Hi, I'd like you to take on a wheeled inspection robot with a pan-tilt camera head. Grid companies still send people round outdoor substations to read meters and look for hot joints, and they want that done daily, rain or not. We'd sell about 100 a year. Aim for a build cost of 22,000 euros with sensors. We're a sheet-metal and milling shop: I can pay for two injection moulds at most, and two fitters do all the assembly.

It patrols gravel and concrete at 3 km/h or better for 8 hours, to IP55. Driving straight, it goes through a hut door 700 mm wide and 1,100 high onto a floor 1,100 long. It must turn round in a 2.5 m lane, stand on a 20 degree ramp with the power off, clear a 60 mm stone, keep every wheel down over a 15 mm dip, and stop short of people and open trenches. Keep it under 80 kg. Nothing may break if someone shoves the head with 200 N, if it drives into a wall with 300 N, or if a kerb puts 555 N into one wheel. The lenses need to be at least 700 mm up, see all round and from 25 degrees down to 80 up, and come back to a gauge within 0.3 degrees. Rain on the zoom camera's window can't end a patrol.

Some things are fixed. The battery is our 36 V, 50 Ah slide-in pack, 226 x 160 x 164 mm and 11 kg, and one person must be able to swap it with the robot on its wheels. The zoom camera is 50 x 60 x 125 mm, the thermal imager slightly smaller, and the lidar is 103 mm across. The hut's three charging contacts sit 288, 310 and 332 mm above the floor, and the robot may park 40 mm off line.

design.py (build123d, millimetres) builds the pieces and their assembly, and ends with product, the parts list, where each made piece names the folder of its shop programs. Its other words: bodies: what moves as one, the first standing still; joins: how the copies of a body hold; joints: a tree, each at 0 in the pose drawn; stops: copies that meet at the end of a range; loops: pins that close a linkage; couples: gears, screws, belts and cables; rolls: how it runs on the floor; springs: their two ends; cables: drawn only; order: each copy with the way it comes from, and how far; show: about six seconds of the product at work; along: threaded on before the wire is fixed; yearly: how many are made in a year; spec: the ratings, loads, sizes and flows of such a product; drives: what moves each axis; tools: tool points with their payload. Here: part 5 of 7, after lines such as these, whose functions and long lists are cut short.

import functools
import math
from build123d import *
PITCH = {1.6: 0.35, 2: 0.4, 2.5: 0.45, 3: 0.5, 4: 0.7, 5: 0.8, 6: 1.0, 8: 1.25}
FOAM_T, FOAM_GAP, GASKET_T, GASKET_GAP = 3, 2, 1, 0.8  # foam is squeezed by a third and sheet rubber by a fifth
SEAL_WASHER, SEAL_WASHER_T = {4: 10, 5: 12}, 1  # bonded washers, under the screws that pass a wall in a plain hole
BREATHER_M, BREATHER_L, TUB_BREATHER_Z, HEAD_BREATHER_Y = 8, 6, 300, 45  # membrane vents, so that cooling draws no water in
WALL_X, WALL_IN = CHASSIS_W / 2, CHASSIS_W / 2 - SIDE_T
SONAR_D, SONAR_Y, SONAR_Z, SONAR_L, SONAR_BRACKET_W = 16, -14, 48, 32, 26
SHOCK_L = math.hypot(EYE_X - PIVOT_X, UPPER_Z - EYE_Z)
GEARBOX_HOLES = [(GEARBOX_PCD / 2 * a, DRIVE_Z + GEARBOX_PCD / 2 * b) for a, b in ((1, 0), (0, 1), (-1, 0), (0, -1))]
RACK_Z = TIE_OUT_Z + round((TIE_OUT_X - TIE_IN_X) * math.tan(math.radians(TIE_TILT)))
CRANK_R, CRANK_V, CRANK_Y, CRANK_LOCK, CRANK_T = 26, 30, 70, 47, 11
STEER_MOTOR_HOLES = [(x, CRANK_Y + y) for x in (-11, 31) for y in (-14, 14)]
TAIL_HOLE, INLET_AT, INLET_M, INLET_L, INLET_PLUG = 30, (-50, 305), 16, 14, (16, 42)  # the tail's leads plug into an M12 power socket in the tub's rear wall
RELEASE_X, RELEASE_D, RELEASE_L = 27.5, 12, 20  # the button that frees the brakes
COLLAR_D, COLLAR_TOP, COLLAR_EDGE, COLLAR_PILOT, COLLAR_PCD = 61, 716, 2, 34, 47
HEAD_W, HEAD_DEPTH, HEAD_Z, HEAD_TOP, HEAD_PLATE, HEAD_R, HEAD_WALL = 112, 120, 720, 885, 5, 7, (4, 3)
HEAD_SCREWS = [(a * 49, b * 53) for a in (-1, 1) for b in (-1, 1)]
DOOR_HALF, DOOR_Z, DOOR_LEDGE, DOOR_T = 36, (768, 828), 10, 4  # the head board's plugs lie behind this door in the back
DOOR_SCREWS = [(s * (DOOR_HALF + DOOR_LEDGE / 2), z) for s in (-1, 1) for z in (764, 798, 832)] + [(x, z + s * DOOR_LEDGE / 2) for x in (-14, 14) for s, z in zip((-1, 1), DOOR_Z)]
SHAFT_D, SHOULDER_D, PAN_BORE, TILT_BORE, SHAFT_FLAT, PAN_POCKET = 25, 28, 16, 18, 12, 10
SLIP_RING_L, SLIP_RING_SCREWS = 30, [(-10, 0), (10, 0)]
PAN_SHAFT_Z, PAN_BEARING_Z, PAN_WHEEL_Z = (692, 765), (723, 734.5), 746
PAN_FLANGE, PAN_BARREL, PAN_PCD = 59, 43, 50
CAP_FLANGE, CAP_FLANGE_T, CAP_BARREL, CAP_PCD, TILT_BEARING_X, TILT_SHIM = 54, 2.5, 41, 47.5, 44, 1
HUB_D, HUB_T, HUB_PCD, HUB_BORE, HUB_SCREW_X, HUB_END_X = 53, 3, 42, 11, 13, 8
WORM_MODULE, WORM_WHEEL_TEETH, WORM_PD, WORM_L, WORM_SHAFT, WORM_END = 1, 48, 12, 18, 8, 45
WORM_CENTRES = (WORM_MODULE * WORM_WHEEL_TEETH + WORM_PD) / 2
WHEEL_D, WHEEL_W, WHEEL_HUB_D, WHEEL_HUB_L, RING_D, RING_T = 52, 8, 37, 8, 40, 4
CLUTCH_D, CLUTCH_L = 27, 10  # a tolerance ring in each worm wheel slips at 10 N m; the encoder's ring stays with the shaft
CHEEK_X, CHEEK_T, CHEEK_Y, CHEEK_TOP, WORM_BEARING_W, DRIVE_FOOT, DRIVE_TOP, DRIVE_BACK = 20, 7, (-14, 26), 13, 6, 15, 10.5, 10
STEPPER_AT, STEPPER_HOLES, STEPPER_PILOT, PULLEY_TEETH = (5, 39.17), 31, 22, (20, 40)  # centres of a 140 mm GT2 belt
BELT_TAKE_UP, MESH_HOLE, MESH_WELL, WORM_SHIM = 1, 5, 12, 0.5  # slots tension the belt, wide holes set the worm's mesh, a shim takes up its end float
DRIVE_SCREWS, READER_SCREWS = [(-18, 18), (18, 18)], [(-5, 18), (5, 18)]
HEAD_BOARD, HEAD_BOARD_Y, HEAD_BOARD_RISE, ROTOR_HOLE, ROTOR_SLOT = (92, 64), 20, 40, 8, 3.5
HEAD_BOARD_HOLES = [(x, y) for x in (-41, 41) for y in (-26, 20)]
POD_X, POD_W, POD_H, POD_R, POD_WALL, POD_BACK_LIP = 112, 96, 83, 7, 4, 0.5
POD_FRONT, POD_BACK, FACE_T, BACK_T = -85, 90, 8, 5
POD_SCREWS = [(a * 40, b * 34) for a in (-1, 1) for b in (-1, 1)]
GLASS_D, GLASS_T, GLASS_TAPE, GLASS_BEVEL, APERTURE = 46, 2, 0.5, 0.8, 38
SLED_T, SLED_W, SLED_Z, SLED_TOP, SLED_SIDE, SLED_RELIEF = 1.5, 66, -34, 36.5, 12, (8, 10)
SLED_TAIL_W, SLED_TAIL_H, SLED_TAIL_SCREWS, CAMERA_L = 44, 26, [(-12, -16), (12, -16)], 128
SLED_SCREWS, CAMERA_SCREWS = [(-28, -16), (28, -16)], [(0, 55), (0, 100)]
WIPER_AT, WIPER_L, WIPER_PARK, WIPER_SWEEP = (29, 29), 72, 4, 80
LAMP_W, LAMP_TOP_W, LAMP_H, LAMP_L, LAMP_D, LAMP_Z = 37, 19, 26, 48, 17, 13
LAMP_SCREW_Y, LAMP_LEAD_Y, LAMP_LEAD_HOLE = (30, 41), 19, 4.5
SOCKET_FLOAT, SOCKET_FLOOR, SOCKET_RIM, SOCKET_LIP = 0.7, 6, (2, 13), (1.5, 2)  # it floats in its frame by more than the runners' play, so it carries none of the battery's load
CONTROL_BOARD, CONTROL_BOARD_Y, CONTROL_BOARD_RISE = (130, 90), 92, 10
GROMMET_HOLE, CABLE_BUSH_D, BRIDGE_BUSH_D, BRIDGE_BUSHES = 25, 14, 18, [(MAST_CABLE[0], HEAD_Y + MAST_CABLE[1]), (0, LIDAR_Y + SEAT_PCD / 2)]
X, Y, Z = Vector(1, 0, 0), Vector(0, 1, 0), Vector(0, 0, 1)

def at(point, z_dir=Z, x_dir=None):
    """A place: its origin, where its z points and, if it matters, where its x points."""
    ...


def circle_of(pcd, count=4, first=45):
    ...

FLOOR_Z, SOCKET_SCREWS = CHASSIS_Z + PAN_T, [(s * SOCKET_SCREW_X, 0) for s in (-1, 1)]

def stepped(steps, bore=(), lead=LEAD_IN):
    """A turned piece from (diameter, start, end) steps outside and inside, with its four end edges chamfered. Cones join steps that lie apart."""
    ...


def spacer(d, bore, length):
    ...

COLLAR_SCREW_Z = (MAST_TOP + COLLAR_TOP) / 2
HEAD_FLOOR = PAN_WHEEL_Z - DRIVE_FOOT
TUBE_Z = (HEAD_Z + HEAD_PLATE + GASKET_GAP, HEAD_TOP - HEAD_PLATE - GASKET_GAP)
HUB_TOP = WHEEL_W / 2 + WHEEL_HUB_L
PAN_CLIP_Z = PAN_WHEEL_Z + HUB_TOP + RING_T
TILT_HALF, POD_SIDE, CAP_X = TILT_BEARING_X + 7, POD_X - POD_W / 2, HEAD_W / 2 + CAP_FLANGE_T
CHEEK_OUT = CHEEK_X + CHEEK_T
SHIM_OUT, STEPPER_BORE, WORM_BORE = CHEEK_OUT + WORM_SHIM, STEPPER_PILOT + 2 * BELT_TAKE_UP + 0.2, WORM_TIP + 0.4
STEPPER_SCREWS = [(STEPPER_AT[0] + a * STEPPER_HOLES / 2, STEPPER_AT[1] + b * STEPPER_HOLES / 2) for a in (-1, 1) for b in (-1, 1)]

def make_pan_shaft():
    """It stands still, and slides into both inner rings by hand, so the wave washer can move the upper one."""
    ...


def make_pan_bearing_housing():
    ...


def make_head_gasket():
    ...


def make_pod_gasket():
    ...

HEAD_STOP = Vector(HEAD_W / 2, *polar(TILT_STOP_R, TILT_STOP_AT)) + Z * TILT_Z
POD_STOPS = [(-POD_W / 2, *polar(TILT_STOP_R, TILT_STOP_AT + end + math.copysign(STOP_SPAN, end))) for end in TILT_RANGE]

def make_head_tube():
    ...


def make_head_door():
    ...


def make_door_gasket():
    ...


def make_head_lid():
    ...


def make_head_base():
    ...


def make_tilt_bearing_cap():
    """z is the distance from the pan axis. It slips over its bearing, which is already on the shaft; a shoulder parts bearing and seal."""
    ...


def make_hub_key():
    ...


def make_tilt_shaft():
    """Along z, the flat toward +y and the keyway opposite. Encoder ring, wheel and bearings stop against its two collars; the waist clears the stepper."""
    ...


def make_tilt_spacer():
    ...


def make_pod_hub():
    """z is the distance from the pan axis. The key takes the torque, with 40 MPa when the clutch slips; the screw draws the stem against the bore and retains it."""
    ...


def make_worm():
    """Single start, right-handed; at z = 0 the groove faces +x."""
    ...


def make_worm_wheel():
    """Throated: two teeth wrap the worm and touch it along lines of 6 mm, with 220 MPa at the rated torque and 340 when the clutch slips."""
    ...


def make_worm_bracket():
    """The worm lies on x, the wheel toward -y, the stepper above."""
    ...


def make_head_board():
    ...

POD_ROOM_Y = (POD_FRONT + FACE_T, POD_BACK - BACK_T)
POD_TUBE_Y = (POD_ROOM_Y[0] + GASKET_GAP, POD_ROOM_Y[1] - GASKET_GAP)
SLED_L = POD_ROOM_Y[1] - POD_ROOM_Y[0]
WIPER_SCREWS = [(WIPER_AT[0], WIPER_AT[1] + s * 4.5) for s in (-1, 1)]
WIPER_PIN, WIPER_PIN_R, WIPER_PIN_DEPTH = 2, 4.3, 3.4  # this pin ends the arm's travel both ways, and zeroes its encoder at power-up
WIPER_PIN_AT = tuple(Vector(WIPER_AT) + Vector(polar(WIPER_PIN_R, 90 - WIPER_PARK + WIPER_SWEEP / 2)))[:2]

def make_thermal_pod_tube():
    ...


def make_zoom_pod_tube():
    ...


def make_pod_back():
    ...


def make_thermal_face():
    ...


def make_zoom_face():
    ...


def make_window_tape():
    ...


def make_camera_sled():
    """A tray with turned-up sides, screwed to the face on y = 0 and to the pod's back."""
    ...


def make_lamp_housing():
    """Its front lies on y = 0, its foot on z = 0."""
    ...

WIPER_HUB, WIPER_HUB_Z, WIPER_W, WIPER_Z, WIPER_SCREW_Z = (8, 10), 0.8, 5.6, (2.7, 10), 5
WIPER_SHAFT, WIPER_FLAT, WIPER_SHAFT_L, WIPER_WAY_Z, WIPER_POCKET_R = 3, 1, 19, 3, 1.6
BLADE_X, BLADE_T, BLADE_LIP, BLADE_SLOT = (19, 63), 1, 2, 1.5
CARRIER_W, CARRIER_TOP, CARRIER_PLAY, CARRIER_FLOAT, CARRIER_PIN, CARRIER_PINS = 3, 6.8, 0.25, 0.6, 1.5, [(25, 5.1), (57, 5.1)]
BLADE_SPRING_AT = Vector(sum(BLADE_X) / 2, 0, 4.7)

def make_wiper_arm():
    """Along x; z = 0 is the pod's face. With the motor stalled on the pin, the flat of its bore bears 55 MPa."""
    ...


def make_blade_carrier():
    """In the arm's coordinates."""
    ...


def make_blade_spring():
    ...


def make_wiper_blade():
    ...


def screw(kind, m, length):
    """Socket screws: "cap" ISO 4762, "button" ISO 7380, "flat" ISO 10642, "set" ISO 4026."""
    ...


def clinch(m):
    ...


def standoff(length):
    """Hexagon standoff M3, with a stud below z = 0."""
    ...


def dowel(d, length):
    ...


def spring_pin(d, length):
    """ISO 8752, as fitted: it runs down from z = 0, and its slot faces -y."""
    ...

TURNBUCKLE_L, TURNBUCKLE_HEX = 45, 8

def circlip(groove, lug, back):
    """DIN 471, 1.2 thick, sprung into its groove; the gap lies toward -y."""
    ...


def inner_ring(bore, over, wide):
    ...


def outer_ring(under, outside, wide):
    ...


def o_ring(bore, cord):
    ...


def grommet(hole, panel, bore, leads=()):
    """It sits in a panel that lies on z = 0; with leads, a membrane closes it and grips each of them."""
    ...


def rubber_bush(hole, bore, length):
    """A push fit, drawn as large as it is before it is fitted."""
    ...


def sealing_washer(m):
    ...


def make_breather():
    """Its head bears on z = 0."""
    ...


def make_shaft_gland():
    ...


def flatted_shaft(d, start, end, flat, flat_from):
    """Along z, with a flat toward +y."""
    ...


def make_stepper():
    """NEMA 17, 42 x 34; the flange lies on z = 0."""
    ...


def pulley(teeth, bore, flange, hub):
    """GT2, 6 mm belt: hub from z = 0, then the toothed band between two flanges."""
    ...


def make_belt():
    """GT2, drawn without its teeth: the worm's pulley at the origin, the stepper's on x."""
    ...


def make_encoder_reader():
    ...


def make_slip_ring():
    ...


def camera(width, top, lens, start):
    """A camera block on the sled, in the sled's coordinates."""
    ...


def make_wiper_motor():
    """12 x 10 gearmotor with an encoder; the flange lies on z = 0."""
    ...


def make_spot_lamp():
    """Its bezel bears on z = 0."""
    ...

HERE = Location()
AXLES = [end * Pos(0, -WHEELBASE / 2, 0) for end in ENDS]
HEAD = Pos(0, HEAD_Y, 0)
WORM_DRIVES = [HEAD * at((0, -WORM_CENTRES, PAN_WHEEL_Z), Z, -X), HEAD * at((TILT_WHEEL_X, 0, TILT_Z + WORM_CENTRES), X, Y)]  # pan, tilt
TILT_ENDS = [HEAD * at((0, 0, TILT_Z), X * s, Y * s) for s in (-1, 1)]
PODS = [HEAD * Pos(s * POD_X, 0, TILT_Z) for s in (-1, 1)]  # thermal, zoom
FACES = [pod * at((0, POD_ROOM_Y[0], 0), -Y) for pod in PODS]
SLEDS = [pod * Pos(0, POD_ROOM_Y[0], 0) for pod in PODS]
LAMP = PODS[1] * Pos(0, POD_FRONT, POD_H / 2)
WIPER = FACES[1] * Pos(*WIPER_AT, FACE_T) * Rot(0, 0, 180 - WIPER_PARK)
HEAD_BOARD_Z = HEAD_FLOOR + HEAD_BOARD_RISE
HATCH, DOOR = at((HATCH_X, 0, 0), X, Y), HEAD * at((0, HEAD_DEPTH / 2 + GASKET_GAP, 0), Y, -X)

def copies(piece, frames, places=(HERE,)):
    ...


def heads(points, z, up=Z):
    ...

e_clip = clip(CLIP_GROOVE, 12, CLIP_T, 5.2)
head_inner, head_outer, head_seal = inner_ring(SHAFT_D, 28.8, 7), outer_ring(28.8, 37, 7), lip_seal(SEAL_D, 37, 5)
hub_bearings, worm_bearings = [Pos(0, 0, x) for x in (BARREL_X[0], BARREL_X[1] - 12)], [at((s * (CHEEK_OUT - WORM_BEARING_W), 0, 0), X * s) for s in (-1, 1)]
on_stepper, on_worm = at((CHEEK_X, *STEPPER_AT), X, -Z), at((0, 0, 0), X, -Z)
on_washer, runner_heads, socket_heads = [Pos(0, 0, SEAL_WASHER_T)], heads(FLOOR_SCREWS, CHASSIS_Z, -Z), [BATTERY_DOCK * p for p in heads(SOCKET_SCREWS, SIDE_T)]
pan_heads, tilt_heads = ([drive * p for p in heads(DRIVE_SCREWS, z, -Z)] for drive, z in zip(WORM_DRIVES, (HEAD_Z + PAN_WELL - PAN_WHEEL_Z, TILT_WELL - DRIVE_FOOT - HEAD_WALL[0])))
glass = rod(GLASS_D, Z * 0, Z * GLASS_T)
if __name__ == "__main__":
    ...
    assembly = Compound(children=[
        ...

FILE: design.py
        *copies(screw("cap", 4, 16), [HEAD], heads(circle_of(COLLAR_PCD), COLLAR_TOP - 5)),  # Collar screw
        HEAD * at((0, PAN_POCKET + 20, COLLAR_SCREW_Z), Y) * screw("set", 6, 20),  # Collar set screw
        HEAD * make_pan_shaft(),  # Pan shaft
        HEAD * Pos(0, 0, PAN_SHAFT_Z[0]) * make_shaft_gland(),  # Shaft gland
        HEAD * make_pan_bearing_housing(),  # Pan bearing housing
        *copies(screw("flat", 3, 12), [HEAD], heads(circle_of(PAN_PCD), COLLAR_TOP + 0.5, -Z)),  # Pan housing screw
        *copies(head_outer, [HEAD * Pos(0, 0, z) for z in PAN_BEARING_Z] + [end * Pos(0, 0, TILT_BEARING_X) for end in TILT_ENDS]),  # Head bearing outer
        *copies(head_inner, [HEAD * Pos(0, 0, z) for z in PAN_BEARING_Z] + [end * Pos(0, 0, TILT_BEARING_X) for end in TILT_ENDS]),  # Head bearing inner
        *copies(head_seal, [HEAD * at((0, 0, COLLAR_TOP + 6), -Z)] + [end * Pos(0, 0, CAP_X - 5) for end in TILT_ENDS]),  # Head seal
        HEAD * Pos(0, 0, PAN_BEARING_Z[1] + 7) * spacer(28.6, SHAFT_D + 0.3, 0.5),  # Wave washer
        HEAD * Pos(0, 0, PAN_CLIP_Z) * circlip(23.9, 4.4, 3),  # Pan circlip
        HEAD * Pos(0, 0, PAN_SHAFT_Z[1]) * make_slip_ring(),  # Slip ring
        HEAD * Pos(0, 0, PAN_SHAFT_Z[1]) * stepped([(6.04, -12, 10)], [(4, -12, 10)], lead=0),  # Slip ring rotor
        *copies(screw("cap", 2, 6), [HEAD], heads(SLIP_RING_SCREWS, PAN_SHAFT_Z[1] + 2)),  # Slip ring screw
        HEAD * Pos(0, 0, HEAD_Z) * make_head_base(),  # Head base
        HEAD * at((0, HEAD_BREATHER_Y, HEAD_Z), -Z) * make_breather(),  # Head breather
        HEAD * make_head_tube(),  # Head tube
        DOOR * make_head_door(),  # Head door
        DOOR * Pos(0, 0, -GASKET_T) * make_door_gasket(),  # Door gasket
        *copies(screw("button", 3, 8), [DOOR], heads(DOOR_SCREWS, DOOR_T)),  # Door screw
        *copies(screw("cap", 6, 8), [HEAD * at(HEAD_STOP, X)] + [PODS[1] * at(p, -X) for p in POD_STOPS]),  # Tilt stop screw
        *copies(make_head_gasket(), [HEAD], [at((0, 0, z), up) for z, up in zip(TUBE_Z, (-Z, Z))]),  # Head gasket
        HEAD * at((0, 0, HEAD_TOP), -Z) * make_head_lid(),  # Head lid
        *copies(screw("flat", 4, 16), [HEAD], heads(HEAD_SCREWS, HEAD_Z, -Z) + heads(HEAD_SCREWS, HEAD_TOP)),  # Head plate screw
        *copies(standoff(HEAD_BOARD_RISE), [HEAD * Pos(0, HEAD_BOARD_Y)], heads(HEAD_BOARD_HOLES, HEAD_FLOOR)),  # Head board standoff
        HEAD * Pos(0, HEAD_BOARD_Y, HEAD_BOARD_Z) * make_head_board(),  # Head board
        HEAD * Pos(0, 0, HEAD_BOARD_Z) * grommet(ROTOR_HOLE, 1.6, 5),  # Rotor grommet
        *copies(screw("button", 3, 6), [HEAD * Pos(0, HEAD_BOARD_Y)], heads(HEAD_BOARD_HOLES, HEAD_BOARD_Z + 1.6)),  # Head board screw
        *copies(make_worm_bracket(), WORM_DRIVES),  # Worm bracket
        *copies(sealing_washer(4), pan_heads + tilt_heads),  # Drive washer
        *copies(screw("cap", 4, 16), pan_heads, on_washer),  # Pan drive screw
        *copies(screw("button", 4, 12), tilt_heads, on_washer),  # Tilt drive screw
        *copies(make_worm(), WORM_DRIVES, [at((0, 0, 0), X, -Y)]),  # Worm
        *copies(outer_ring(11.5, 19, WORM_BEARING_W), WORM_DRIVES, worm_bearings),  # Worm bearing outer
        *copies(inner_ring(WORM_SHAFT, 11.5, WORM_BEARING_W), WORM_DRIVES, worm_bearings),  # Worm bearing inner
        *copies(spacer(14, WORM_SHAFT + 0.05, WORM_SHIM), WORM_DRIVES, [at((-CHEEK_OUT, 0, 0), -X)]),  # Worm shim
        *copies(e_clip, WORM_DRIVES, [at((-SHIM_OUT, 0, 0), -X), at((CHEEK_OUT, 0, 0), X)]),  # Worm clip
        *copies(make_worm_wheel(), WORM_DRIVES, [Pos(0, -WORM_CENTRES, 0)]),  # Worm wheel
        *copies(spacer(CLUTCH_D + 0.04, SHAFT_D - 0.06, CLUTCH_L), WORM_DRIVES, [Pos(0, -WORM_CENTRES, HUB_TOP - CLUTCH_L)]),  # Clutch ring
        *copies(spacer(RING_D, SHAFT_D + 0.04, RING_T), WORM_DRIVES, [Pos(0, -WORM_CENTRES, HUB_TOP)]),  # Encoder ring
        *copies(make_encoder_reader(), WORM_DRIVES),  # Encoder reader
        *copies(screw("flat", 3, 12), WORM_DRIVES, heads(READER_SCREWS, DRIVE_TOP + 6)),  # Reader screw
        *copies(make_stepper(), WORM_DRIVES, [on_stepper]),  # Stepper
        *copies(flatted_shaft(5, -20, 24, 2, 9), WORM_DRIVES, [on_stepper]),  # Stepper shaft
        *copies(screw("cap", 3, 10), WORM_DRIVES, [at((CHEEK_OUT, y, z), X) for y, z in STEPPER_SCREWS]),  # Stepper screw
        *copies(pulley(PULLEY_TEETH[0], 5, 16, 16), WORM_DRIVES, [on_stepper * Pos(0, 0, CHEEK_T + 1)]),  # Motor pulley
        *copies(pulley(PULLEY_TEETH[1], WORM_SHAFT, 28, 18), WORM_DRIVES, [on_worm * Pos(0, 0, CHEEK_OUT + 1)]),  # Worm pulley
        *copies(screw("set", 3, 5), WORM_DRIVES, [at((CHEEK_OUT + 4.5, STEPPER_AT[0] + 7, STEPPER_AT[1]), Y), at((CHEEK_OUT + 4.5, WORM_SHAFT / 2 + 5, 0), Y)]),  # Pulley set screw
        *copies(make_belt(), WORM_DRIVES, [at((CHEEK_OUT + 9.5, 0, 0), X, (0, *STEPPER_AT))]),  # Belt
        *copies(make_tilt_bearing_cap(), TILT_ENDS),  # Tilt bearing cap
        *copies(screw("button", 3, 8), TILT_ENDS, heads(circle_of(CAP_PCD), CAP_X)),  # Cap screw
        TILT_ENDS[1] * make_tilt_shaft(),  # Tilt shaft
        TILT_ENDS[1] * at((SHAFT_D / 2, 0, 0), -X) * rubber_bush(CABLE_BUSH_D, 10, 4),  # Cable bush
        TILT_ENDS[1] * Pos(0, 0, -TILT_BEARING_X) * make_tilt_spacer(),  # Tilt spacer
        TILT_ENDS[0] * Pos(0, 0, TILT_HALF) * spacer(36.8, 31, TILT_SHIM),  # Tilt shim
        TILT_ENDS[1] * Pos(0, 0, TILT_HALF) * spacer(36.6, 31, TILT_SHIM),  # Tilt wave washer
        *copies(make_pod_hub(), TILT_ENDS),  # Pod hub
        *copies(make_hub_key(), TILT_ENDS),  # Hub key
        *copies(screw("flat", 4, 6), TILT_ENDS, [at((0, SHAFT_FLAT, HUB_SCREW_X), Y)]),  # Hub lock screw
        *copies(screw("flat", 3, 8), TILT_ENDS, heads(circle_of(HUB_PCD), POD_SIDE - HUB_T, -Z)),  # Pod hub screw
        PODS[0] * make_thermal_pod_tube(),  # Thermal pod tube
        PODS[1] * make_zoom_pod_tube(),  # Zoom pod tube
        *copies(make_pod_gasket(), PODS, [at((0, y, 0), out) for y, out in zip(POD_TUBE_Y, (-Y, Y))]),  # Pod gasket
        FACES[0] * make_thermal_face(),  # Thermal face
        FACES[1] * make_zoom_face(),  # Zoom face
        *copies(screw("cap", 4, 12), FACES, heads(POD_SCREWS, FACE_T - 4)),  # Face screw
        *copies(make_pod_back(), PODS, [at((0, POD_ROOM_Y[1], 0), Y)]),  # Pod back
        *copies(screw("flat", 4, 12), PODS, [at((x, POD_BACK, z), Y) for x, z in POD_SCREWS + SLED_TAIL_SCREWS]),  # Pod back screw
        *copies(make_window_tape(), FACES, [Pos(0, 0, FACE_T - GLASS_T - GLASS_TAPE)]),  # Window tape
        FACES[0] * Pos(0, 0, FACE_T - GLASS_T) * glass,  # Thermal window
        FACES[1] * Pos(0, 0, FACE_T - GLASS_T) * glass,  # Zoom window
        *copies(make_camera_sled(), SLEDS),  # Camera sled
        *copies(screw("button", 3, 5), SLEDS, [at((x, SLED_T, z), Y) for x, z in SLED_SCREWS]),  # Sled screw
        *copies(clinch(4), SLEDS, [at((x, SLED_L - SLED_T, z), -Y) for x, z in SLED_TAIL_SCREWS]),  # Sled nut
        SLEDS[0] * camera(46, 23, 40, 42),  # Thermal imager
        SLEDS[1] * camera(50, 27.5, 42, 38),  # Zoom camera
        *copies(screw("button", 3, 6), SLEDS, heads(CAMERA_SCREWS, SLED_Z, -Z)),  # Camera screw
        FACES[1] * Pos(*WIPER_AT, -SLED_T) * make_wiper_motor(),  # Wiper motor
        WIPER * Pos(0, 0, -FACE_T - SLED_T) * flatted_shaft(WIPER_SHAFT, -8, WIPER_SHAFT_L, WIPER_FLAT, 10),  # Wiper shaft
        *copies(screw("cap", 1.6, 3), FACES[1:], heads(WIPER_SCREWS, 0)),  # Wiper motor screw
        FACES[1] * Pos(*WIPER_AT, 0.7) * o_ring(3, 1),  # Wiper seal
        WIPER * make_wiper_arm(),  # Wiper arm
        WIPER * at((0, WIPER_HUB[1] / 2, WIPER_SCREW_Z), Y) * screw("set", 3, 4),  # Wiper set screw
        WIPER * make_blade_carrier(),  # Blade carrier
        WIPER * Pos(BLADE_SPRING_AT) * make_blade_spring(),  # Blade spring
        *copies(dowel(CARRIER_PIN, 6), [WIPER], [at((x, -3, z), Y) for x, z in CARRIER_PINS]),  # Carrier pin
        WIPER * Pos(BLADE_X[0], 0, 0) * Rot(90, 0, 0) * make_wiper_blade(),  # Wiper blade
        FACES[1] * Pos(*WIPER_PIN_AT, FACE_T - WIPER_PIN_DEPTH + 6) * Rot(0, 0, WIPER_SWEEP / 2) * spring_pin(WIPER_PIN, 6),  # Wiper stop pin
        LAMP * make_lamp_housing(),  # Lamp housing
        LAMP * Pos(0, LAMP_LEAD_Y, -POD_WALL) * rubber_bush(LAMP_LEAD_HOLE, 1.55, POD_WALL),  # Lamp lead bush
        LAMP * at((0, 0, LAMP_Z), -Y) * make_spot_lamp(),  # Spot lamp
        *copies(screw("flat", 3, 30), [LAMP], heads([(0, y) for y in LAMP_SCREW_Y], LAMP_H)),  # Lamp screw
    ])


# ---------------------------------------------------------------- The product


def thread(d, start, end, male=False, pitch=None):
    return {"male": male, "d": d, "pitch": pitch or PITCH[d], "from": list(start), "to": list(end)}


def bought(name, finish, grams, material="steel", threads=(), **more):
    return {"bought": name, "finish": finish, "material": material, "grams": grams, **({"threads": list(threads)} if threads else {}), **more}


AL, AL_SHEET, AL_TUBE, INOX = "aluminium 6061-T6", "aluminium 5052-H32", "aluminium 6063-T6", "stainless steel 303"
BLACK, SILVER, OLIVE, SHELL_BLACK, WHITE = "#1b1c1f paint", "#e2e2de paint", "#4b4a3c paint", "#23252c paint", "#f4eef8 plastic"
MADE = {
    (AL_SHEET, OLIVE): ["Chassis pan", "Side plate", "Hatch side plate", "Battery hatch"],
    (AL_SHEET, "aluminium"): ["Deck", "Sensor bridge", "Steering shelf", "Shelf shim", "Camera sled", "Case lid"],
    (AL_SHEET, SILVER): ["Head door"],
    (AL_SHEET, SHELL_BLACK): ["Side panel"],
    ("steel DC01", "#c9b590 paint"): ["End bracket"],
    ("steel DC01", BLACK): ["Pit bracket", "Obstacle bracket"],
    (AL, "black anodised"): ["Suspension bracket", "Lower arm", "Upper arm", "Right upright", "Left upright", "Spring seat", "Pan collar", "Tilt bearing cap", "Pod hub", "Wiper arm"],
    (AL, BLACK): ["Mast"],
    (AL, "aluminium"): ["Lidar seat", "Bonnet post", "Pan bearing housing", "Worm bracket", "Head base", "Head lid"],
    (AL, SILVER): ["Thermal face", "Zoom face", "Pod back", "Lamp housing"],
    (AL_TUBE, SILVER): ["Head tube", "Thermal pod tube", "Zoom pod tube"],
    (INOX, "stainless steel"): ["Kingpin spacer", "Eye spacer", "Bearing spacer", "Tilt spacer", "Pan shaft", "Tilt shaft", "Right rack", "Left rack"],
    ("alloy steel 42CrMo4", "zinc steel"): ["Stub axle"],
    ("stainless steel 420", "stainless steel"): ["Lower pin", "Upper pin"],
    ("stainless steel 304", "stainless steel"): ["Blade spring"],
    ("steel C45", "blackened steel"): ["Steering crank"],
    ("steel C45", "ground steel"): ["Worm"],
    ("phosphor bronze", "bronze"): ["Worm wheel", "Steering link"],
    ("spring steel", "#3d8fc4 paint"): ["Spring"],
    ("copper", "nickel"): ["Charging strip"],
    ("acetal (POM)", "black plastic"): ["Rack guide", "Battery runner"],
    ("ABS", "#4f8fd6 paint"): ["Bonnet", "Rear bonnet"],
    ("ASA", SHELL_BLACK): ["End shell"],
    ("PA12", SHELL_BLACK): ["Tail fin right", "Tail fin left", "Charging panel", "Mast cover"],
    ("PA12", "black plastic"): ["Blade carrier"],
    ("PA12", "grey plastic"): ["Board case", "Bonnet bow", "Bonnet seat"],
    ("PA12", "#9c9c98 paint"): ["Front panel"],
    ("ASA", "#a9adbd paint"): ["Bumper"],
    ("PA12", "#3b3f52 paint"): ["Deck panel"],
    ("resin", WHITE): ["Day lamp right", "Day lamp left", "Low lamp right", "Low lamp left"],
    ("PA12", WHITE): ["Brow trim"],
    ("resin", "#2b3a55 plastic"): ["Lamp glass right", "Lamp glass left"],
    ("rubber EPDM", "black rubber"): ["Wiper blade", "Window tape", "Head gasket", "Door gasket", "Pod gasket", "Hatch gasket"],
    ("foam", "black rubber"): ["Deck gasket", "Case gasket", "Mast gasket"],  # closed-cell EPDM with an adhesive back
    ("FR4", "green"): ["Control board", "Head board"],
}
# Screws are blackened A2 stainless outside and 8.8 or better inside. All take thread locker, which seals those that are tapped through a wall;
# those that pass a wall in a plain hole have a bonded washer, or end in a flange. Flanges on the chassis, head and pods are bedded in sealant, and the bearings are sealed (2RS)
STANDARD = {
    "ISO7380 M3x5": ["Sled screw"], "ISO7380 M3x6": ["Control board screw", "Head board screw", "Camera screw"], "ISO7380 M3x8": ["Cap screw", "Door screw", "Sensor bracket screw"],
    "ISO7380 M3x10": ["Case screw"], "ISO7380 M3x14": ["Pit sensor screw"],
    "ISO7380 M4x8": ["Wall unit screw", "Unit screw", "Side panel screw"], "ISO7380 M4x12": ["Steering motor screw", "Tilt drive screw", "Socket screw"], "ISO7380 M4x16": ["Guide screw"],
    "ISO7380 M5x10": ["End bracket screw", "Bumper screw", "Hatch screw"], "ISO7380 M5x12": ["Deck screw", "Bridge screw", "Seat screw"], "ISO7380 M5x14": ["Bracket screw", "Post screw", "Runner screw"],
    "ISO7380 M5x16": ["Shelf screw"], "ISO7380 M6x12": ["Wheel bolt"],
    "ISO4762 M1.6x3": ["Wiper motor screw"], "ISO4762 M2x6": ["Slip ring screw"], "ISO4762 M3x10": ["Stepper screw"], "ISO4762 M4x12": ["Deck panel screw", "Bow screw", "Bonnet seat screw"],
    "ISO4762 M4x16": ["Collar screw", "Pan drive screw"], "ISO4762 M6x16": ["Mast screw"], "ISO4762 M6x20": ["Rack bolt"], "ISO4762 M8x35": ["Kingpin bolt"],
    "ISO10642 M3x8": ["Pod hub screw"], "ISO10642 M3x12": ["Pan housing screw", "Reader screw"], "ISO10642 M3x30": ["Lamp screw"],
    "ISO10642 M4x6": ["Hub lock screw"], "ISO10642 M4x12": ["Pod back screw"], "ISO10642 M4x16": ["Head plate screw"],
    "ISO4026 M3x4": ["Wiper set screw"], "ISO4026 M3x5": ["Pulley set screw"], "ISO4026 M6x20": ["Collar set screw"],
    "ISO10511 M3": ["Strip nut"], "ISO4035 M6": ["Track rod nut"], "INSERT M3x5": ["Case insert"],
    "CLINCH M4": ["Wall unit nut", "Sled nut"], "CLINCH M5": ["Pan nut", "Earth nut", "Bracket nut", "Shelf nut", "Deck nut"],
    "ISO2338 1.5x6": ["Carrier pin"], "ISO2338 4x12": ["Lidar dowel"], "DIN6799 6": ["Pin clip", "Worm clip"], "ORING 16x2": ["Rack seal"], "ORING 3x1": ["Wiper seal"],
    "BEARING 6004": ["Hub bearing outer", "Hub bearing inner"], "BEARING 6805": ["Head bearing outer", "Head bearing inner"], "BEARING 698": ["Worm bearing outer", "Worm bearing inner"],
}
GEARMOTOR = "servo gearmotor 36 V 200 W 3000 rpm, right-angle planetary gearbox 40 to 1, hexagon shaft 12, with encoder and a spring-applied motor brake of 0.5 N m"
HALF_SHAFT = "telescopic drive shaft, hardened alloy steel: universal joint 22 mm, 25 degrees, and sealed constant-velocity ball joint 36 mm, 40 degrees; hexagon bores 12"
WHEEL = "wheel 280 x 86, chevron-tread tyre on an aluminium rim, 100 kg"
DAMPER = "oil damper for a coil-over, 168 mm, 21 mm stroke, with a bump rubber inside and steel stops at both ends"
SWIVEL = "spherical plain bearing GE8-FW, 8 x 19 x 11, PTFE-lined, 21 degrees, 21.6 kN"
MALE_END = "heavy-duty spherical rod end ISO 12240-4 with an M8 stud, heat-treated 42CrMo4, PTFE-lined, 19 kN"
FEMALE_END = "spherical rod end ISO 12240-4 with a tapped M6 shank, PTFE-lined, 6.8 kN"
WIDE_END = "high-misalignment rod end with a tapped M6 shank, 19 degrees, PTFE-lined, 6.8 kN"
LEFT_END = "spherical rod end ISO 12240-4 with a left-hand tapped M6 shank, PTFE-lined, 6.8 kN"
STEER_MOTOR = "worm gear motor 24 V 60 W, 3.1 A, 30 rpm, 8 N m, shaft 12, with absolute encoder and CAN driver"
STEPPER = "stepper motor NEMA 17, 42 x 34, D shaft 5, 0.26 N m, 1.3 A"
WIPER_MOTOR = "micro gear motor 24 V 0.15 A, 30 rpm, 0.2 N m, with two-channel Hall encoder"
LIDAR = "lidar, 16 lines, 100 m, 24 V 8 W"
SLIP_RING = "capsule slip ring 15.5 mm, 18 ways of 2 A, with Ethernet pairs"
ANTENNA = "whip antenna with two loading coils, sealed panel mount M12"
STOP = "sealed emergency stop switch for a 22 mm hole, IP65, latching, with two NC contacts and leads"
MAIN_SWITCH = "sealed battery main switch 48 V 100 A, IP67, panel mount 22 mm"
RELEASE = "sealed momentary push button for a 12 mm hole, 24 V 2 A, IP67, with leads"
BATTERY_SOCKET = "blind-mate battery socket 60 V 75 A, with guide bushes and leads, floating 0.7 each way in a panel frame with brass inserts"
CHARGE_INLET = "panel connector M12 power, L-coded, IEC 61076-2-111, 63 V 16 A, IP67, rear thread M16, with lead"
SONAR = "sealed ultrasonic obstacle sensor, barrel M16, 0.1 to 2 m, 24 V 0.5 W, IP67, with lead"
FEMALE_THREAD = thread(6, (0, 0, -30), (0, 0, -18))
LEFT = {"hand": "left"}


def standoff_piece(length):
    return bought(f"hexagon standoff M3 x {length}, male and female", "brass", 0.2 * length, "brass", [thread(3, (0, 0, 0), (0, 0, -6), True), thread(3, (0, 0, length), (0, 0, length - 7))])


def rubber(name, grams):
    return bought(name, "black rubber", grams, "rubber EPDM", flexible=True)


def panel_nut(name, d, pitch, high):
    return bought(name, "grey plastic", round(d * d * high / 1800, 1), "PA6", [thread(d, (0, 0, 0), (0, 0, high), pitch=pitch)])


GROMMET_SIZES = {"Small": 3, "Middle": 4, "Large": 6}
CAMERA_THREADS = [thread(3, (x, y, SLED_Z + SLED_T), (x, y, SLED_Z + SLED_T + 6)) for x, y in CAMERA_SCREWS]
PIECES = {
    **{name: {"folder": name.lower().replace(" ", "_"), "material": material, "finish": finish} for (material, finish), names in MADE.items() for name in names},
    **{name: {"folder": "eye_spacer", "material": INOX, "finish": "stainless steel"} for name in ("Bolt head spacer", "Deck spacer")},
    "Tail lamp left": {"folder": "day_lamp_right", "material": "resin", "finish": "#c0281e plastic"},
    "Tail lamp right": {"folder": "day_lamp_left", "material": "resin", "finish": "#c0281e plastic"},
    **{name: {"bought": size} for size, names in STANDARD.items() for name in names},
    "Earth screw": {"bought": "ISO7380 M5x10", "finish": "stainless steel"},  # for the earthing strap during service
    "Eye bolt": {"bought": "ISO4762 M6x25", "finish": "stainless steel"},
    "Gearbox screw": {"bought": "ISO7380 M5x20", "finish": "stainless steel"},
    "Mast cover screw": {"bought": "ISO4762 M4x12", "finish": "stainless steel"},
    "Jam nut": {"bought": "ISO4035 M8", "finish": "zinc steel"},
    "Damper lock nut": {"bought": "ISO4032 M6", "finish": "zinc steel"},
    "Strip screw": {"bought": "ISO10642 M3x25", "finish": "stainless steel"},
    "Tilt stop screw": {"bought": "ISO4762 M6x8", "finish": "blackened steel"},
    "Face screw": {"bought": "ISO4762 M4x12", "finish": "blackened steel"},
    "Panel screw": {"bought": "ISO4762 M5x10", "finish": "blackened steel"},
    "Lidar screw": bought("socket cap screw 1/4-20 x 1/2", "stainless steel", 6, threads=[thread(6.35, (0, 0, 0), (0, 0, -12.7), True, 1.27)]),
    "Diamond pin": bought("diamond locating pin, head 4 g6 x 5.5, shank 3 p6 x 8, hardened stainless steel", "stainless steel", 0.8, "stainless steel"),
    "Wheel gearmotor": bought(GEARMOTOR, "#b9ab8c paint", 2500, threads=[thread(5, (WALL_IN, y, z), (WALL_IN - 10, y, z)) for y, z in GEARBOX_HOLES]),
    "Gearmotor shaft": bought(GEARMOTOR, "ground steel", 60),
    "Hub yoke": bought(HALF_SHAFT, "#c8b884 paint", 30), "Joint cross": bought(HALF_SHAFT, "steel", 11),
    "Half-shaft bar": bought(HALF_SHAFT, "#c8b884 paint", 60), "Half-shaft sleeve": bought(HALF_SHAFT, "chrome", 85),
    "Joint cage": bought(HALF_SHAFT, "steel", 13), "Joint bell": bought(HALF_SHAFT, "blackened steel", 105),
    "Rim": bought(WHEEL, "#3a3b3e paint", 700, "aluminium"), "Tyre": bought(WHEEL, "#3c3d45 rubber", 1100, "rubber"),
    "Damper": bought(DAMPER, "blackened steel", 85), "Damper rod": bought(DAMPER, "blackened steel", 45, threads=[thread(6, (0, 0, SHOCK_L - 38), (0, 0, SHOCK_L - 19), True)]),
    "Swivel bearing": bought(SWIVEL, "steel", 4.4), "Swivel ball": bought(SWIVEL, "chrome", 10.2),
    "Ball joint": bought(MALE_END, "zinc steel", 21.7, threads=[thread(8, (0, 0, -42), (0, 0, -17), True)]), "Ball joint ball": bought(MALE_END, "chrome", 10.3),
    "Damper eye": bought(FEMALE_END, "zinc steel", 19.6, threads=[FEMALE_THREAD]), "Damper eye ball": bought(FEMALE_END, "brass", 5.4),
    "Track rod end": bought(WIDE_END, "blackened steel", 19.6, threads=[FEMALE_THREAD]), "Track rod ball": bought(WIDE_END, "chrome", 6.5),
    "Rack rod end": bought(LEFT_END, "blackened steel", 19.6, threads=[FEMALE_THREAD | LEFT]), "Rack rod ball": bought(LEFT_END, "chrome", 5.4),
    "Turnbuckle": bought("turnbuckle stud M6 x 45, right-hand and left-hand, with a hexagon", "zinc steel", 13, threads=[
        thread(6, (0, 0, TURNBUCKLE_HEX / 2), (0, 0, TURNBUCKLE_L / 2), True), thread(6, (0, 0, -TURNBUCKLE_HEX / 2), (0, 0, -TURNBUCKLE_L / 2), True) | LEFT]),
    "Left-hand nut": bought("thin nut M6, left-hand", "zinc steel", 1.4, threads=[thread(6, (0, 0, 0), (0, 0, 3)) | LEFT]),
    **{name: bought("slotted spring pin ISO 8752 4 x 20, heavy duty, 11.24 kN", "blackened steel", 1.172, "spring steel") for name in ("Yoke pin", "Crank pin")},
    "Wiper stop pin": bought("slotted spring pin ISO 8752 2 x 6, stainless", "stainless steel", 0.09, "stainless steel"),
    "Link screw": bought("socket shoulder screw ISO 7379 8 x 10, M6", "blackened steel", 11, threads=[thread(6, (0, 0, 0), (0, 0, -11), True)]),
    "Clutch ring": bought("corrugated tolerance ring 25 x 27 x 10, torque limiter, slips at 10 N m", "stainless steel", 2, "spring steel"),
    "Tilt shim": bought("bearing shim ring 31 x 36.8 x 1, steel", "steel", 2.4),
    "Tilt wave washer": bought("wave spring washer 31 x 37, 2.5 free, for bearing preload", "blackened steel", 0.8, "spring steel"),
    "Strip sleeve": bought("spacer sleeve 6 x 3.2 x 14, nickel-plated brass", "nickel", 2.4, "brass"),
    "Strip washer": bought("large washer ISO7093 M3, 9 x 0.8, stainless steel", "stainless steel", 0.35),
    "Ring terminal": bought("crimp ring terminal M3 for 2.5 mm2, tinned copper", "nickel", 1.2, "copper"),
    "Worm shim": bought("shim ring 8 x 14 x 0.5, steel, DIN 988", "steel", 0.4), "Bumper washer": bought("large or penny washer ISO7093 M5, 15 x 1, zinc steel", "zinc steel", 1.2),
    "Pivot bush": bought("flanged polymer bush 8 x 10 x 10", "grey plastic", 0.5, "PA6"),
    "Drive seal": bought("shaft seal 14 x 24 x 7", "black rubber", 4, "rubber NBR"), "Head seal": bought("shaft seal 30 x 37 x 5", "black rubber", 4, "rubber NBR"),
    "Hub circlip": bought("shaft circlip DIN 471 20 x 1.2, groove 19 x 1.3", "blackened steel", 1.3, "spring steel"),
    "Pan circlip": bought("shaft circlip DIN 471 25 x 1.2, groove 23.9 x 1.3", "blackened steel", 1.9, "spring steel"),
    "Wave washer": bought("wave spring washer 25 x 29, 1.5 free, for bearing preload", "blackened steel", 0.4, "spring steel"),
    "Steering motor": bought(STEER_MOTOR, "zinc steel", 620, threads=[thread(4, (x, y - CRANK_Y, 0), (x, y - CRANK_Y, 9)) for x, y in STEER_MOTOR_HOLES]),
    "Steering motor shaft": bought(STEER_MOTOR, "ground steel", 35),
    "Battery": bought("slide-in battery pack Li-ion 36 V 50 Ah, 10S10P of 21700 cells, with protection board, thermistors, 60 A fuse and switched charge port", "#2f4f7a paint", 11000),
    "Battery socket": bought(BATTERY_SOCKET, "black plastic", 60, "PA6"),
    "Socket frame": bought(BATTERY_SOCKET, "black plastic", 22, "PA6", [thread(4, (x, 0, 0), (x, 0, -SOCKET_FLOOR)) for x, _ in SOCKET_SCREWS]),
    "Battery buffer": bought("self-adhesive rubber buffer 20 x 8, 60 Shore A", "black rubber", 2.6, "rubber EPDM"),
    **{name: bought(f"bonded sealing washer M{m}, {SEAL_WASHER[m]} x 1, stainless steel with a vulcanised EPDM face", "stainless steel", grams, "stainless steel")
       for m, grams, names in ((5, 0.6, ("Runner washer", "Shelf washer")), (4, 0.4, ("Socket washer", "Drive washer"))) for name in names},
    **{name: bought("screw-in membrane vent M8 with its O-ring, IP67", "black plastic", 0.8, "PA6", [thread(BREATHER_M, (0, 0, 0), (0, 0, -BREATHER_L), True)]) for name in ("Tub breather", "Head breather")},
    "Charge inlet": bought(CHARGE_INLET, "nickel", 22, "brass", [thread(INLET_M, (0, 0, 0), (0, 0, -INLET_L), True, 1.5), thread(12, (0, 0, 4), (0, 0, 14), True, 1)]),
    "Charge inlet nut": panel_nut(CHARGE_INLET, INLET_M, 1.5, 4),
    "Charge plug": bought("cable connector M12 power, L-coded, IEC 61076-2-111, 63 V 16 A, IP67, with leads", "black plastic", 14, "PA6", [thread(12, (0, 0, 5), (0, 0, 15), pitch=1)]),
    "Mast plug": bought("moulded cable plug and socket M8, IEC 61076-2-104 and -114, IP67: 6 ways for power and CAN, D-coded for Ethernet", "black plastic", 8, "PA6"),
    "Hub key": bought("low parallel key DIN 6885-3 A 5 x 3 x 25, stainless", "stainless steel", 2.8, "stainless steel"),
    "Brake release button": bought(RELEASE, "black plastic", 5, "PA6", [thread(RELEASE_D, (0, 0, 0), (0, 0, -RELEASE_L), True, 0.75)]), "Brake release nut": panel_nut(RELEASE, RELEASE_D, 0.75, 3),
    "Main switch": bought(MAIN_SWITCH, "red plastic", 45, "PA6", [thread(22, (0, 0, 0), (0, 0, -38), True, 1.5)]), "Main switch nut": panel_nut(MAIN_SWITCH, 22, 1.5, 5),
    "Stop button": bought(STOP, "yellow plastic", 42, "PA6", [thread(22, (0, 0, 0), (0, 0, -47), True, 1.5)]), "Stop button head": bought(STOP, "red plastic", 9, "PA6"), "Stop button nut": panel_nut(STOP, 22, 1.5, 5),
    "Servo drive": bought("sealed CAN servo drive 36 V, 10 A, 20 A peak, IP65, with an enable input for each direction, brake output and brake release input", "black paint", 230, "aluminium"),
    "Computer": bought("sealed fanless computer 24 V 25 W, IP65", "dark grey paint", 1100, "aluminium"),

    "Inertial unit": bought("sealed inertial measuring unit, CAN, 24 V 1 W, IP67", "orange paint", 60, "aluminium"),
    "Converter": bought("potted DC converter 36 V to 24 V, 360 W, IP67", "aluminium", 360, "aluminium"),
    "Radio": bought("sealed radio 5.8 GHz, 24 V 6 W, IP65", "light grey paint", 170, "aluminium"),
    "Ethernet switch": bought("sealed Ethernet switch, five M12 ports, 24 V 3 W, IP67", "dark blue paint", 140),
    "Contactor": bought("sealed DC contactor 48 V 100 A, 24 V coil, with fused outlets, IP67", "black plastic", 260, "PA6"),
    "Intercom": bought("sealed intercom unit with speaker 5 W and microphone, 24 V", "black plastic", 160, "ABS"),
    "Pit sensor": bought("sealed laser distance sensor, time of flight, 1 m, 24 V 0.5 W, IP67, with lead", "black plastic", 20, "ABS"),
    "Obstacle sensor": bought(SONAR, "black plastic", 18, "PA6", [thread(SONAR_D, (0, 0, 0), (0, 0, -SONAR_L), True, 1)]), "Obstacle sensor nut": panel_nut(SONAR, SONAR_D, 1, 4),
    "Sensor hub": bought("sealed CAN sensor hub, four inputs and a passive way through for the safety edge, 24 V 0.5 W, IP67", "black plastic", 45, "PA6"),
    "Safety edge": bought("safety edge switch, hollow profile 12 x 15, 240 long, normally open with 8k2 end resistor, self-adhesive, with lead", "#9296a8 rubber", 34, "rubber EPDM", flexible=True),
    **{name: rubber("split membrane cable entry for a 25 mm hole in a 4 mm panel, IP65", 3) for name in ("Steering entry", "Motor entry", "Battery entry")},
    **{f"{size} grommet": rubber(f"slit drop-in grommet for an 8 mm open slot in a 6 mm wall and a {d} mm lead, IP65", 0.8) for size, d in GROMMET_SIZES.items()},
    "Tail grommet": rubber("rubber grommet, bore 24, for a 30 mm hole in a 2 mm panel", 2), "Bonnet mount": rubber("rubber mounting grommet, bore 15, for a 20 mm hole in a 3 mm panel, 40 Shore A", 2.2),
    "Seam strip": bought("extruded H-section joining strip for 3 mm sheet, 10 wide, EPDM, cut to length", "#4f8fd6 rubber", 16, "rubber EPDM", flexible=True),
    "Panel tape": bought("self-adhesive closed-cell EPDM foam tape 6 x 2, cut to length", "black rubber", 1.3, "foam"), "Rim tape": bought("self-adhesive closed-cell EPDM foam tape 9 x 3, cut to length", "black rubber", 2.2, "foam"),
    "Rotor grommet": rubber("slit rubber grommet, bore 5, for an 8 mm hole in a 1.6 mm panel", 0.4),
    "Bridge bush": rubber("slit rubber cable bush for an 18 mm hole, push fit", 0.7), "Shaft gland": rubber("slit sealing insert for a 16 mm bore and three 4 mm leads, push fit", 1.9),
    "Cable bush": rubber("slit rubber cable bush for a 14 mm hole, push fit", 0.5), "Lamp lead bush": rubber("rubber sealing bush for a 4.5 mm hole and a 1.5 mm lead, push fit", 0.1),
    "Control board standoff": standoff_piece(CONTROL_BOARD_RISE), "Head board standoff": standoff_piece(HEAD_BOARD_RISE),
    "Lidar base": bought(LIDAR, "aluminium", 230, "aluminium", [thread(6.35, (0, 0, 0), (0, 0, 7), pitch=1.27)]),
    "Lidar window": bought(LIDAR, "#0e4f94 plastic", 400, "PC"), "Lidar cap": bought(LIDAR, "#e9e4e8 paint", 200, "aluminium"),
    "Lamp LED": bought("potted LED module 4 mm, 24 V 20 mA, IP67, with leads", "white plastic", 0.5, "PC"),
    "Antenna base": bought(ANTENNA, "#1f6f96 paint", 30, "brass", [thread(12, (0, 0, 0), (0, 0, -12), True, 1), thread(5, (0, 0, 18), (0, 0, 10))]),
    "Antenna whip": bought(ANTENNA, "#1d2622 paint", 14, threads=[thread(5, (0, 0, 18), (0, 0, 11), True)]), "Antenna nut": panel_nut(ANTENNA, 12, 1, 3),
    "Slip ring": bought(SLIP_RING, "black plastic", 8, "PA6"), "Slip ring rotor": bought(SLIP_RING, "black plastic", 3, "PA6"),
    "Encoder ring": bought("magnetic ring for an absolute encoder, 40 x 25 x 4", "dark grey plastic", 20), "Encoder reader": bought("absolute encoder reader, 18 bit, 5 V", "blue plastic", 6, "PA6"),
    "Stepper": bought(STEPPER, "black paint", 250, threads=[thread(3, (x, y, 0), (x, y, -4.5)) for x, y in circle_of(STEPPER_HOLES * math.sqrt(2))]), "Stepper shaft": bought(STEPPER, "ground steel", 7),
    "Motor pulley": bought("timing pulley GT2, 20 teeth, 6 mm belt, bore 5", "aluminium", 6, "aluminium", [thread(3, (0, 2.5, 3.5), (0, 8, 3.5))]),
    "Worm pulley": bought("timing pulley GT2, 40 teeth, 6 mm belt, bore 8", "aluminium", 15, "aluminium", [thread(3, (0, 4, 3.5), (0, 9, 3.5))]),
    "Belt": bought("timing belt round-tooth 2 mm, 6 wide, endless, 140 long, 70 teeth", "black rubber", 1.1, "rubber", flexible=True),
    "Thermal window": bought("infrared window, zinc selenide, 46 x 2", "#ecdfa8 plastic", 17, "glass"), "Zoom window": bought("coated glass window 46 x 2", "#4a7f76 plastic", 8, "glass"),
    "Thermal imager": bought("thermal imager 640 x 512, 25 mm lens, Ethernet, 24 V 3 W", "black paint", 260, "aluminium", CAMERA_THREADS),
    "Zoom camera": bought("zoom camera block 1080p 30x, Ethernet, 24 V 5 W", "dark grey paint", 300, "aluminium", CAMERA_THREADS),
    "Wiper motor": bought(WIPER_MOTOR, "brass", 12, threads=[thread(1.6, (0, s * 4.5, 0), (0, s * 4.5, -2.5)) for s in (-1, 1)]), "Wiper shaft": bought(WIPER_MOTOR, "ground steel", 1),
    "Spot lamp": bought("LED spot lamp 17 mm with bezel, 24 V 3 W", "#f0ecc8 plastic", 7, "aluminium"),
}


def some(name, *numbers):
    return [f"{name}-{n}" for n in numbers]


def first(name, count=1):
    return some(name, *range(1, count + 1))


def share(k, *names):
    """The copies of the k-th corner, end, drive or pod; a name with a number has so many in each."""
    pairs = [n if isinstance(n, tuple) else (n, 1) for n in names]
    return [f"{name}-{k * each + i + 1}" for name, each in pairs for i in range(each)]


def pair(k, i, *names):
    """Of copies that come two to a corner or drive, the first or the second."""
    return [f"{name}-{2 * k + i + 1}" for name in names]


def point(frame, p):
    return [round(v, 4) for v in (frame * Pos(p)).position]


def way(frame, v):
    return [round(c, 6) for c in (frame * Pos(v)).position - frame.position]


def joint(name, kind, on, moves, frame, p, axis, **more):
    return {"name": name, "type": kind, "on": on, "moves": moves, "at": point(frame, p), "axis": way(frame, axis), **more}


def put(names, frame=HERE, *moves):
    """One step of the assembly: the moves that take the copies away from their place again."""
    names = [names] if isinstance(names, str) else list(names)
    if len(moves) > 1:
        return {"put": names, "path": [way(frame, m) for m in moves]}
    return {"put": names, "from": way(frame, moves[0].normalized()), "travel": moves[0].length} if moves else {"put": names}


def group(name, steps, frame, *moves):
    return [{"group": name, "steps": steps}, put("@" + name, frame, *moves)]


CORNER_NAMES, END_NAMES, AXIS_NAMES = ["front right", "front left", "rear left", "rear right"], ["front", "rear"], ["pan", "tilt"]
UPRIGHTS = ["Right upright-1", "Left upright-1", "Right upright-2", "Left upright-2"]
RACKS = ["Right rack-1", "Left rack-1", "Right rack-2", "Left rack-2"]
bodies, joins, joints, loops, couples, stops, springs, drives = {"chassis": ["Chassis pan-1"]}, [], [], [], [], [], [], []
drive_steps, corner_steps, wheel_steps, steering_steps = [], [], [], []

for k, (axle, end) in enumerate(zip(AXLES, END_NAMES)):
    bodies[f"{end} crank"] = share(k, "Steering crank", "Crank pin", "Steering motor shaft") + share(k, ("Link screw", 4))[::2]
    joints.append(joint(f"{end} steering", "hinge", "chassis", f"{end} crank", axle, (0, CRANK_Y, RACK_Z), Z, range=[-CRANK_LOCK, CRANK_LOCK]))
    drives.append({"joint": f"{end} steering", "by": share(k, "Steering motor", "Steering motor shaft"), "rated": 8, "peak": 12, "speed": 180, "brake": True})  # its worm locks itself
    shelf_nuts, link_screws = share(k, ("Shelf nut", 4)), share(k, ("Link screw", 4))
    joins += [*([f"Crank pin-{k + 1}", other, "press"] for other in share(k, "Steering crank", "Steering motor shaft")), *([nut, f"Steering shelf-{k + 1}", "press"] for nut in shelf_nuts)]
    steering_steps += [put(RACKS[2 * k], axle, X * 130), put(RACKS[2 * k + 1], axle, -X * 130),
                       *group(f"{end} crank", [put(share(k, "Steering crank")), put(share(k, ("Steering link", 2)), axle, Z * 25), put(link_screws[::2], axle, Z * 30)], axle, Z * 160), put(link_screws[1::2], axle, Z * 160),
                       *group(f"{end} steering gear", [put(share(k, "Steering shelf")), put(shelf_nuts[:2], axle, -X * 12), put(shelf_nuts[2:], axle, X * 12),
                                                       put(share(k, "Steering motor", "Steering motor shaft"), axle, Z * 50), put(share(k, ("Steering motor screw", 4)), axle, -Z * 20)], axle, Z * 160),
                       put(share(k, "Shelf shim"), axle, Z * 110), put(share(k, "Crank pin"), axle, Y * 45, Z * 140)]
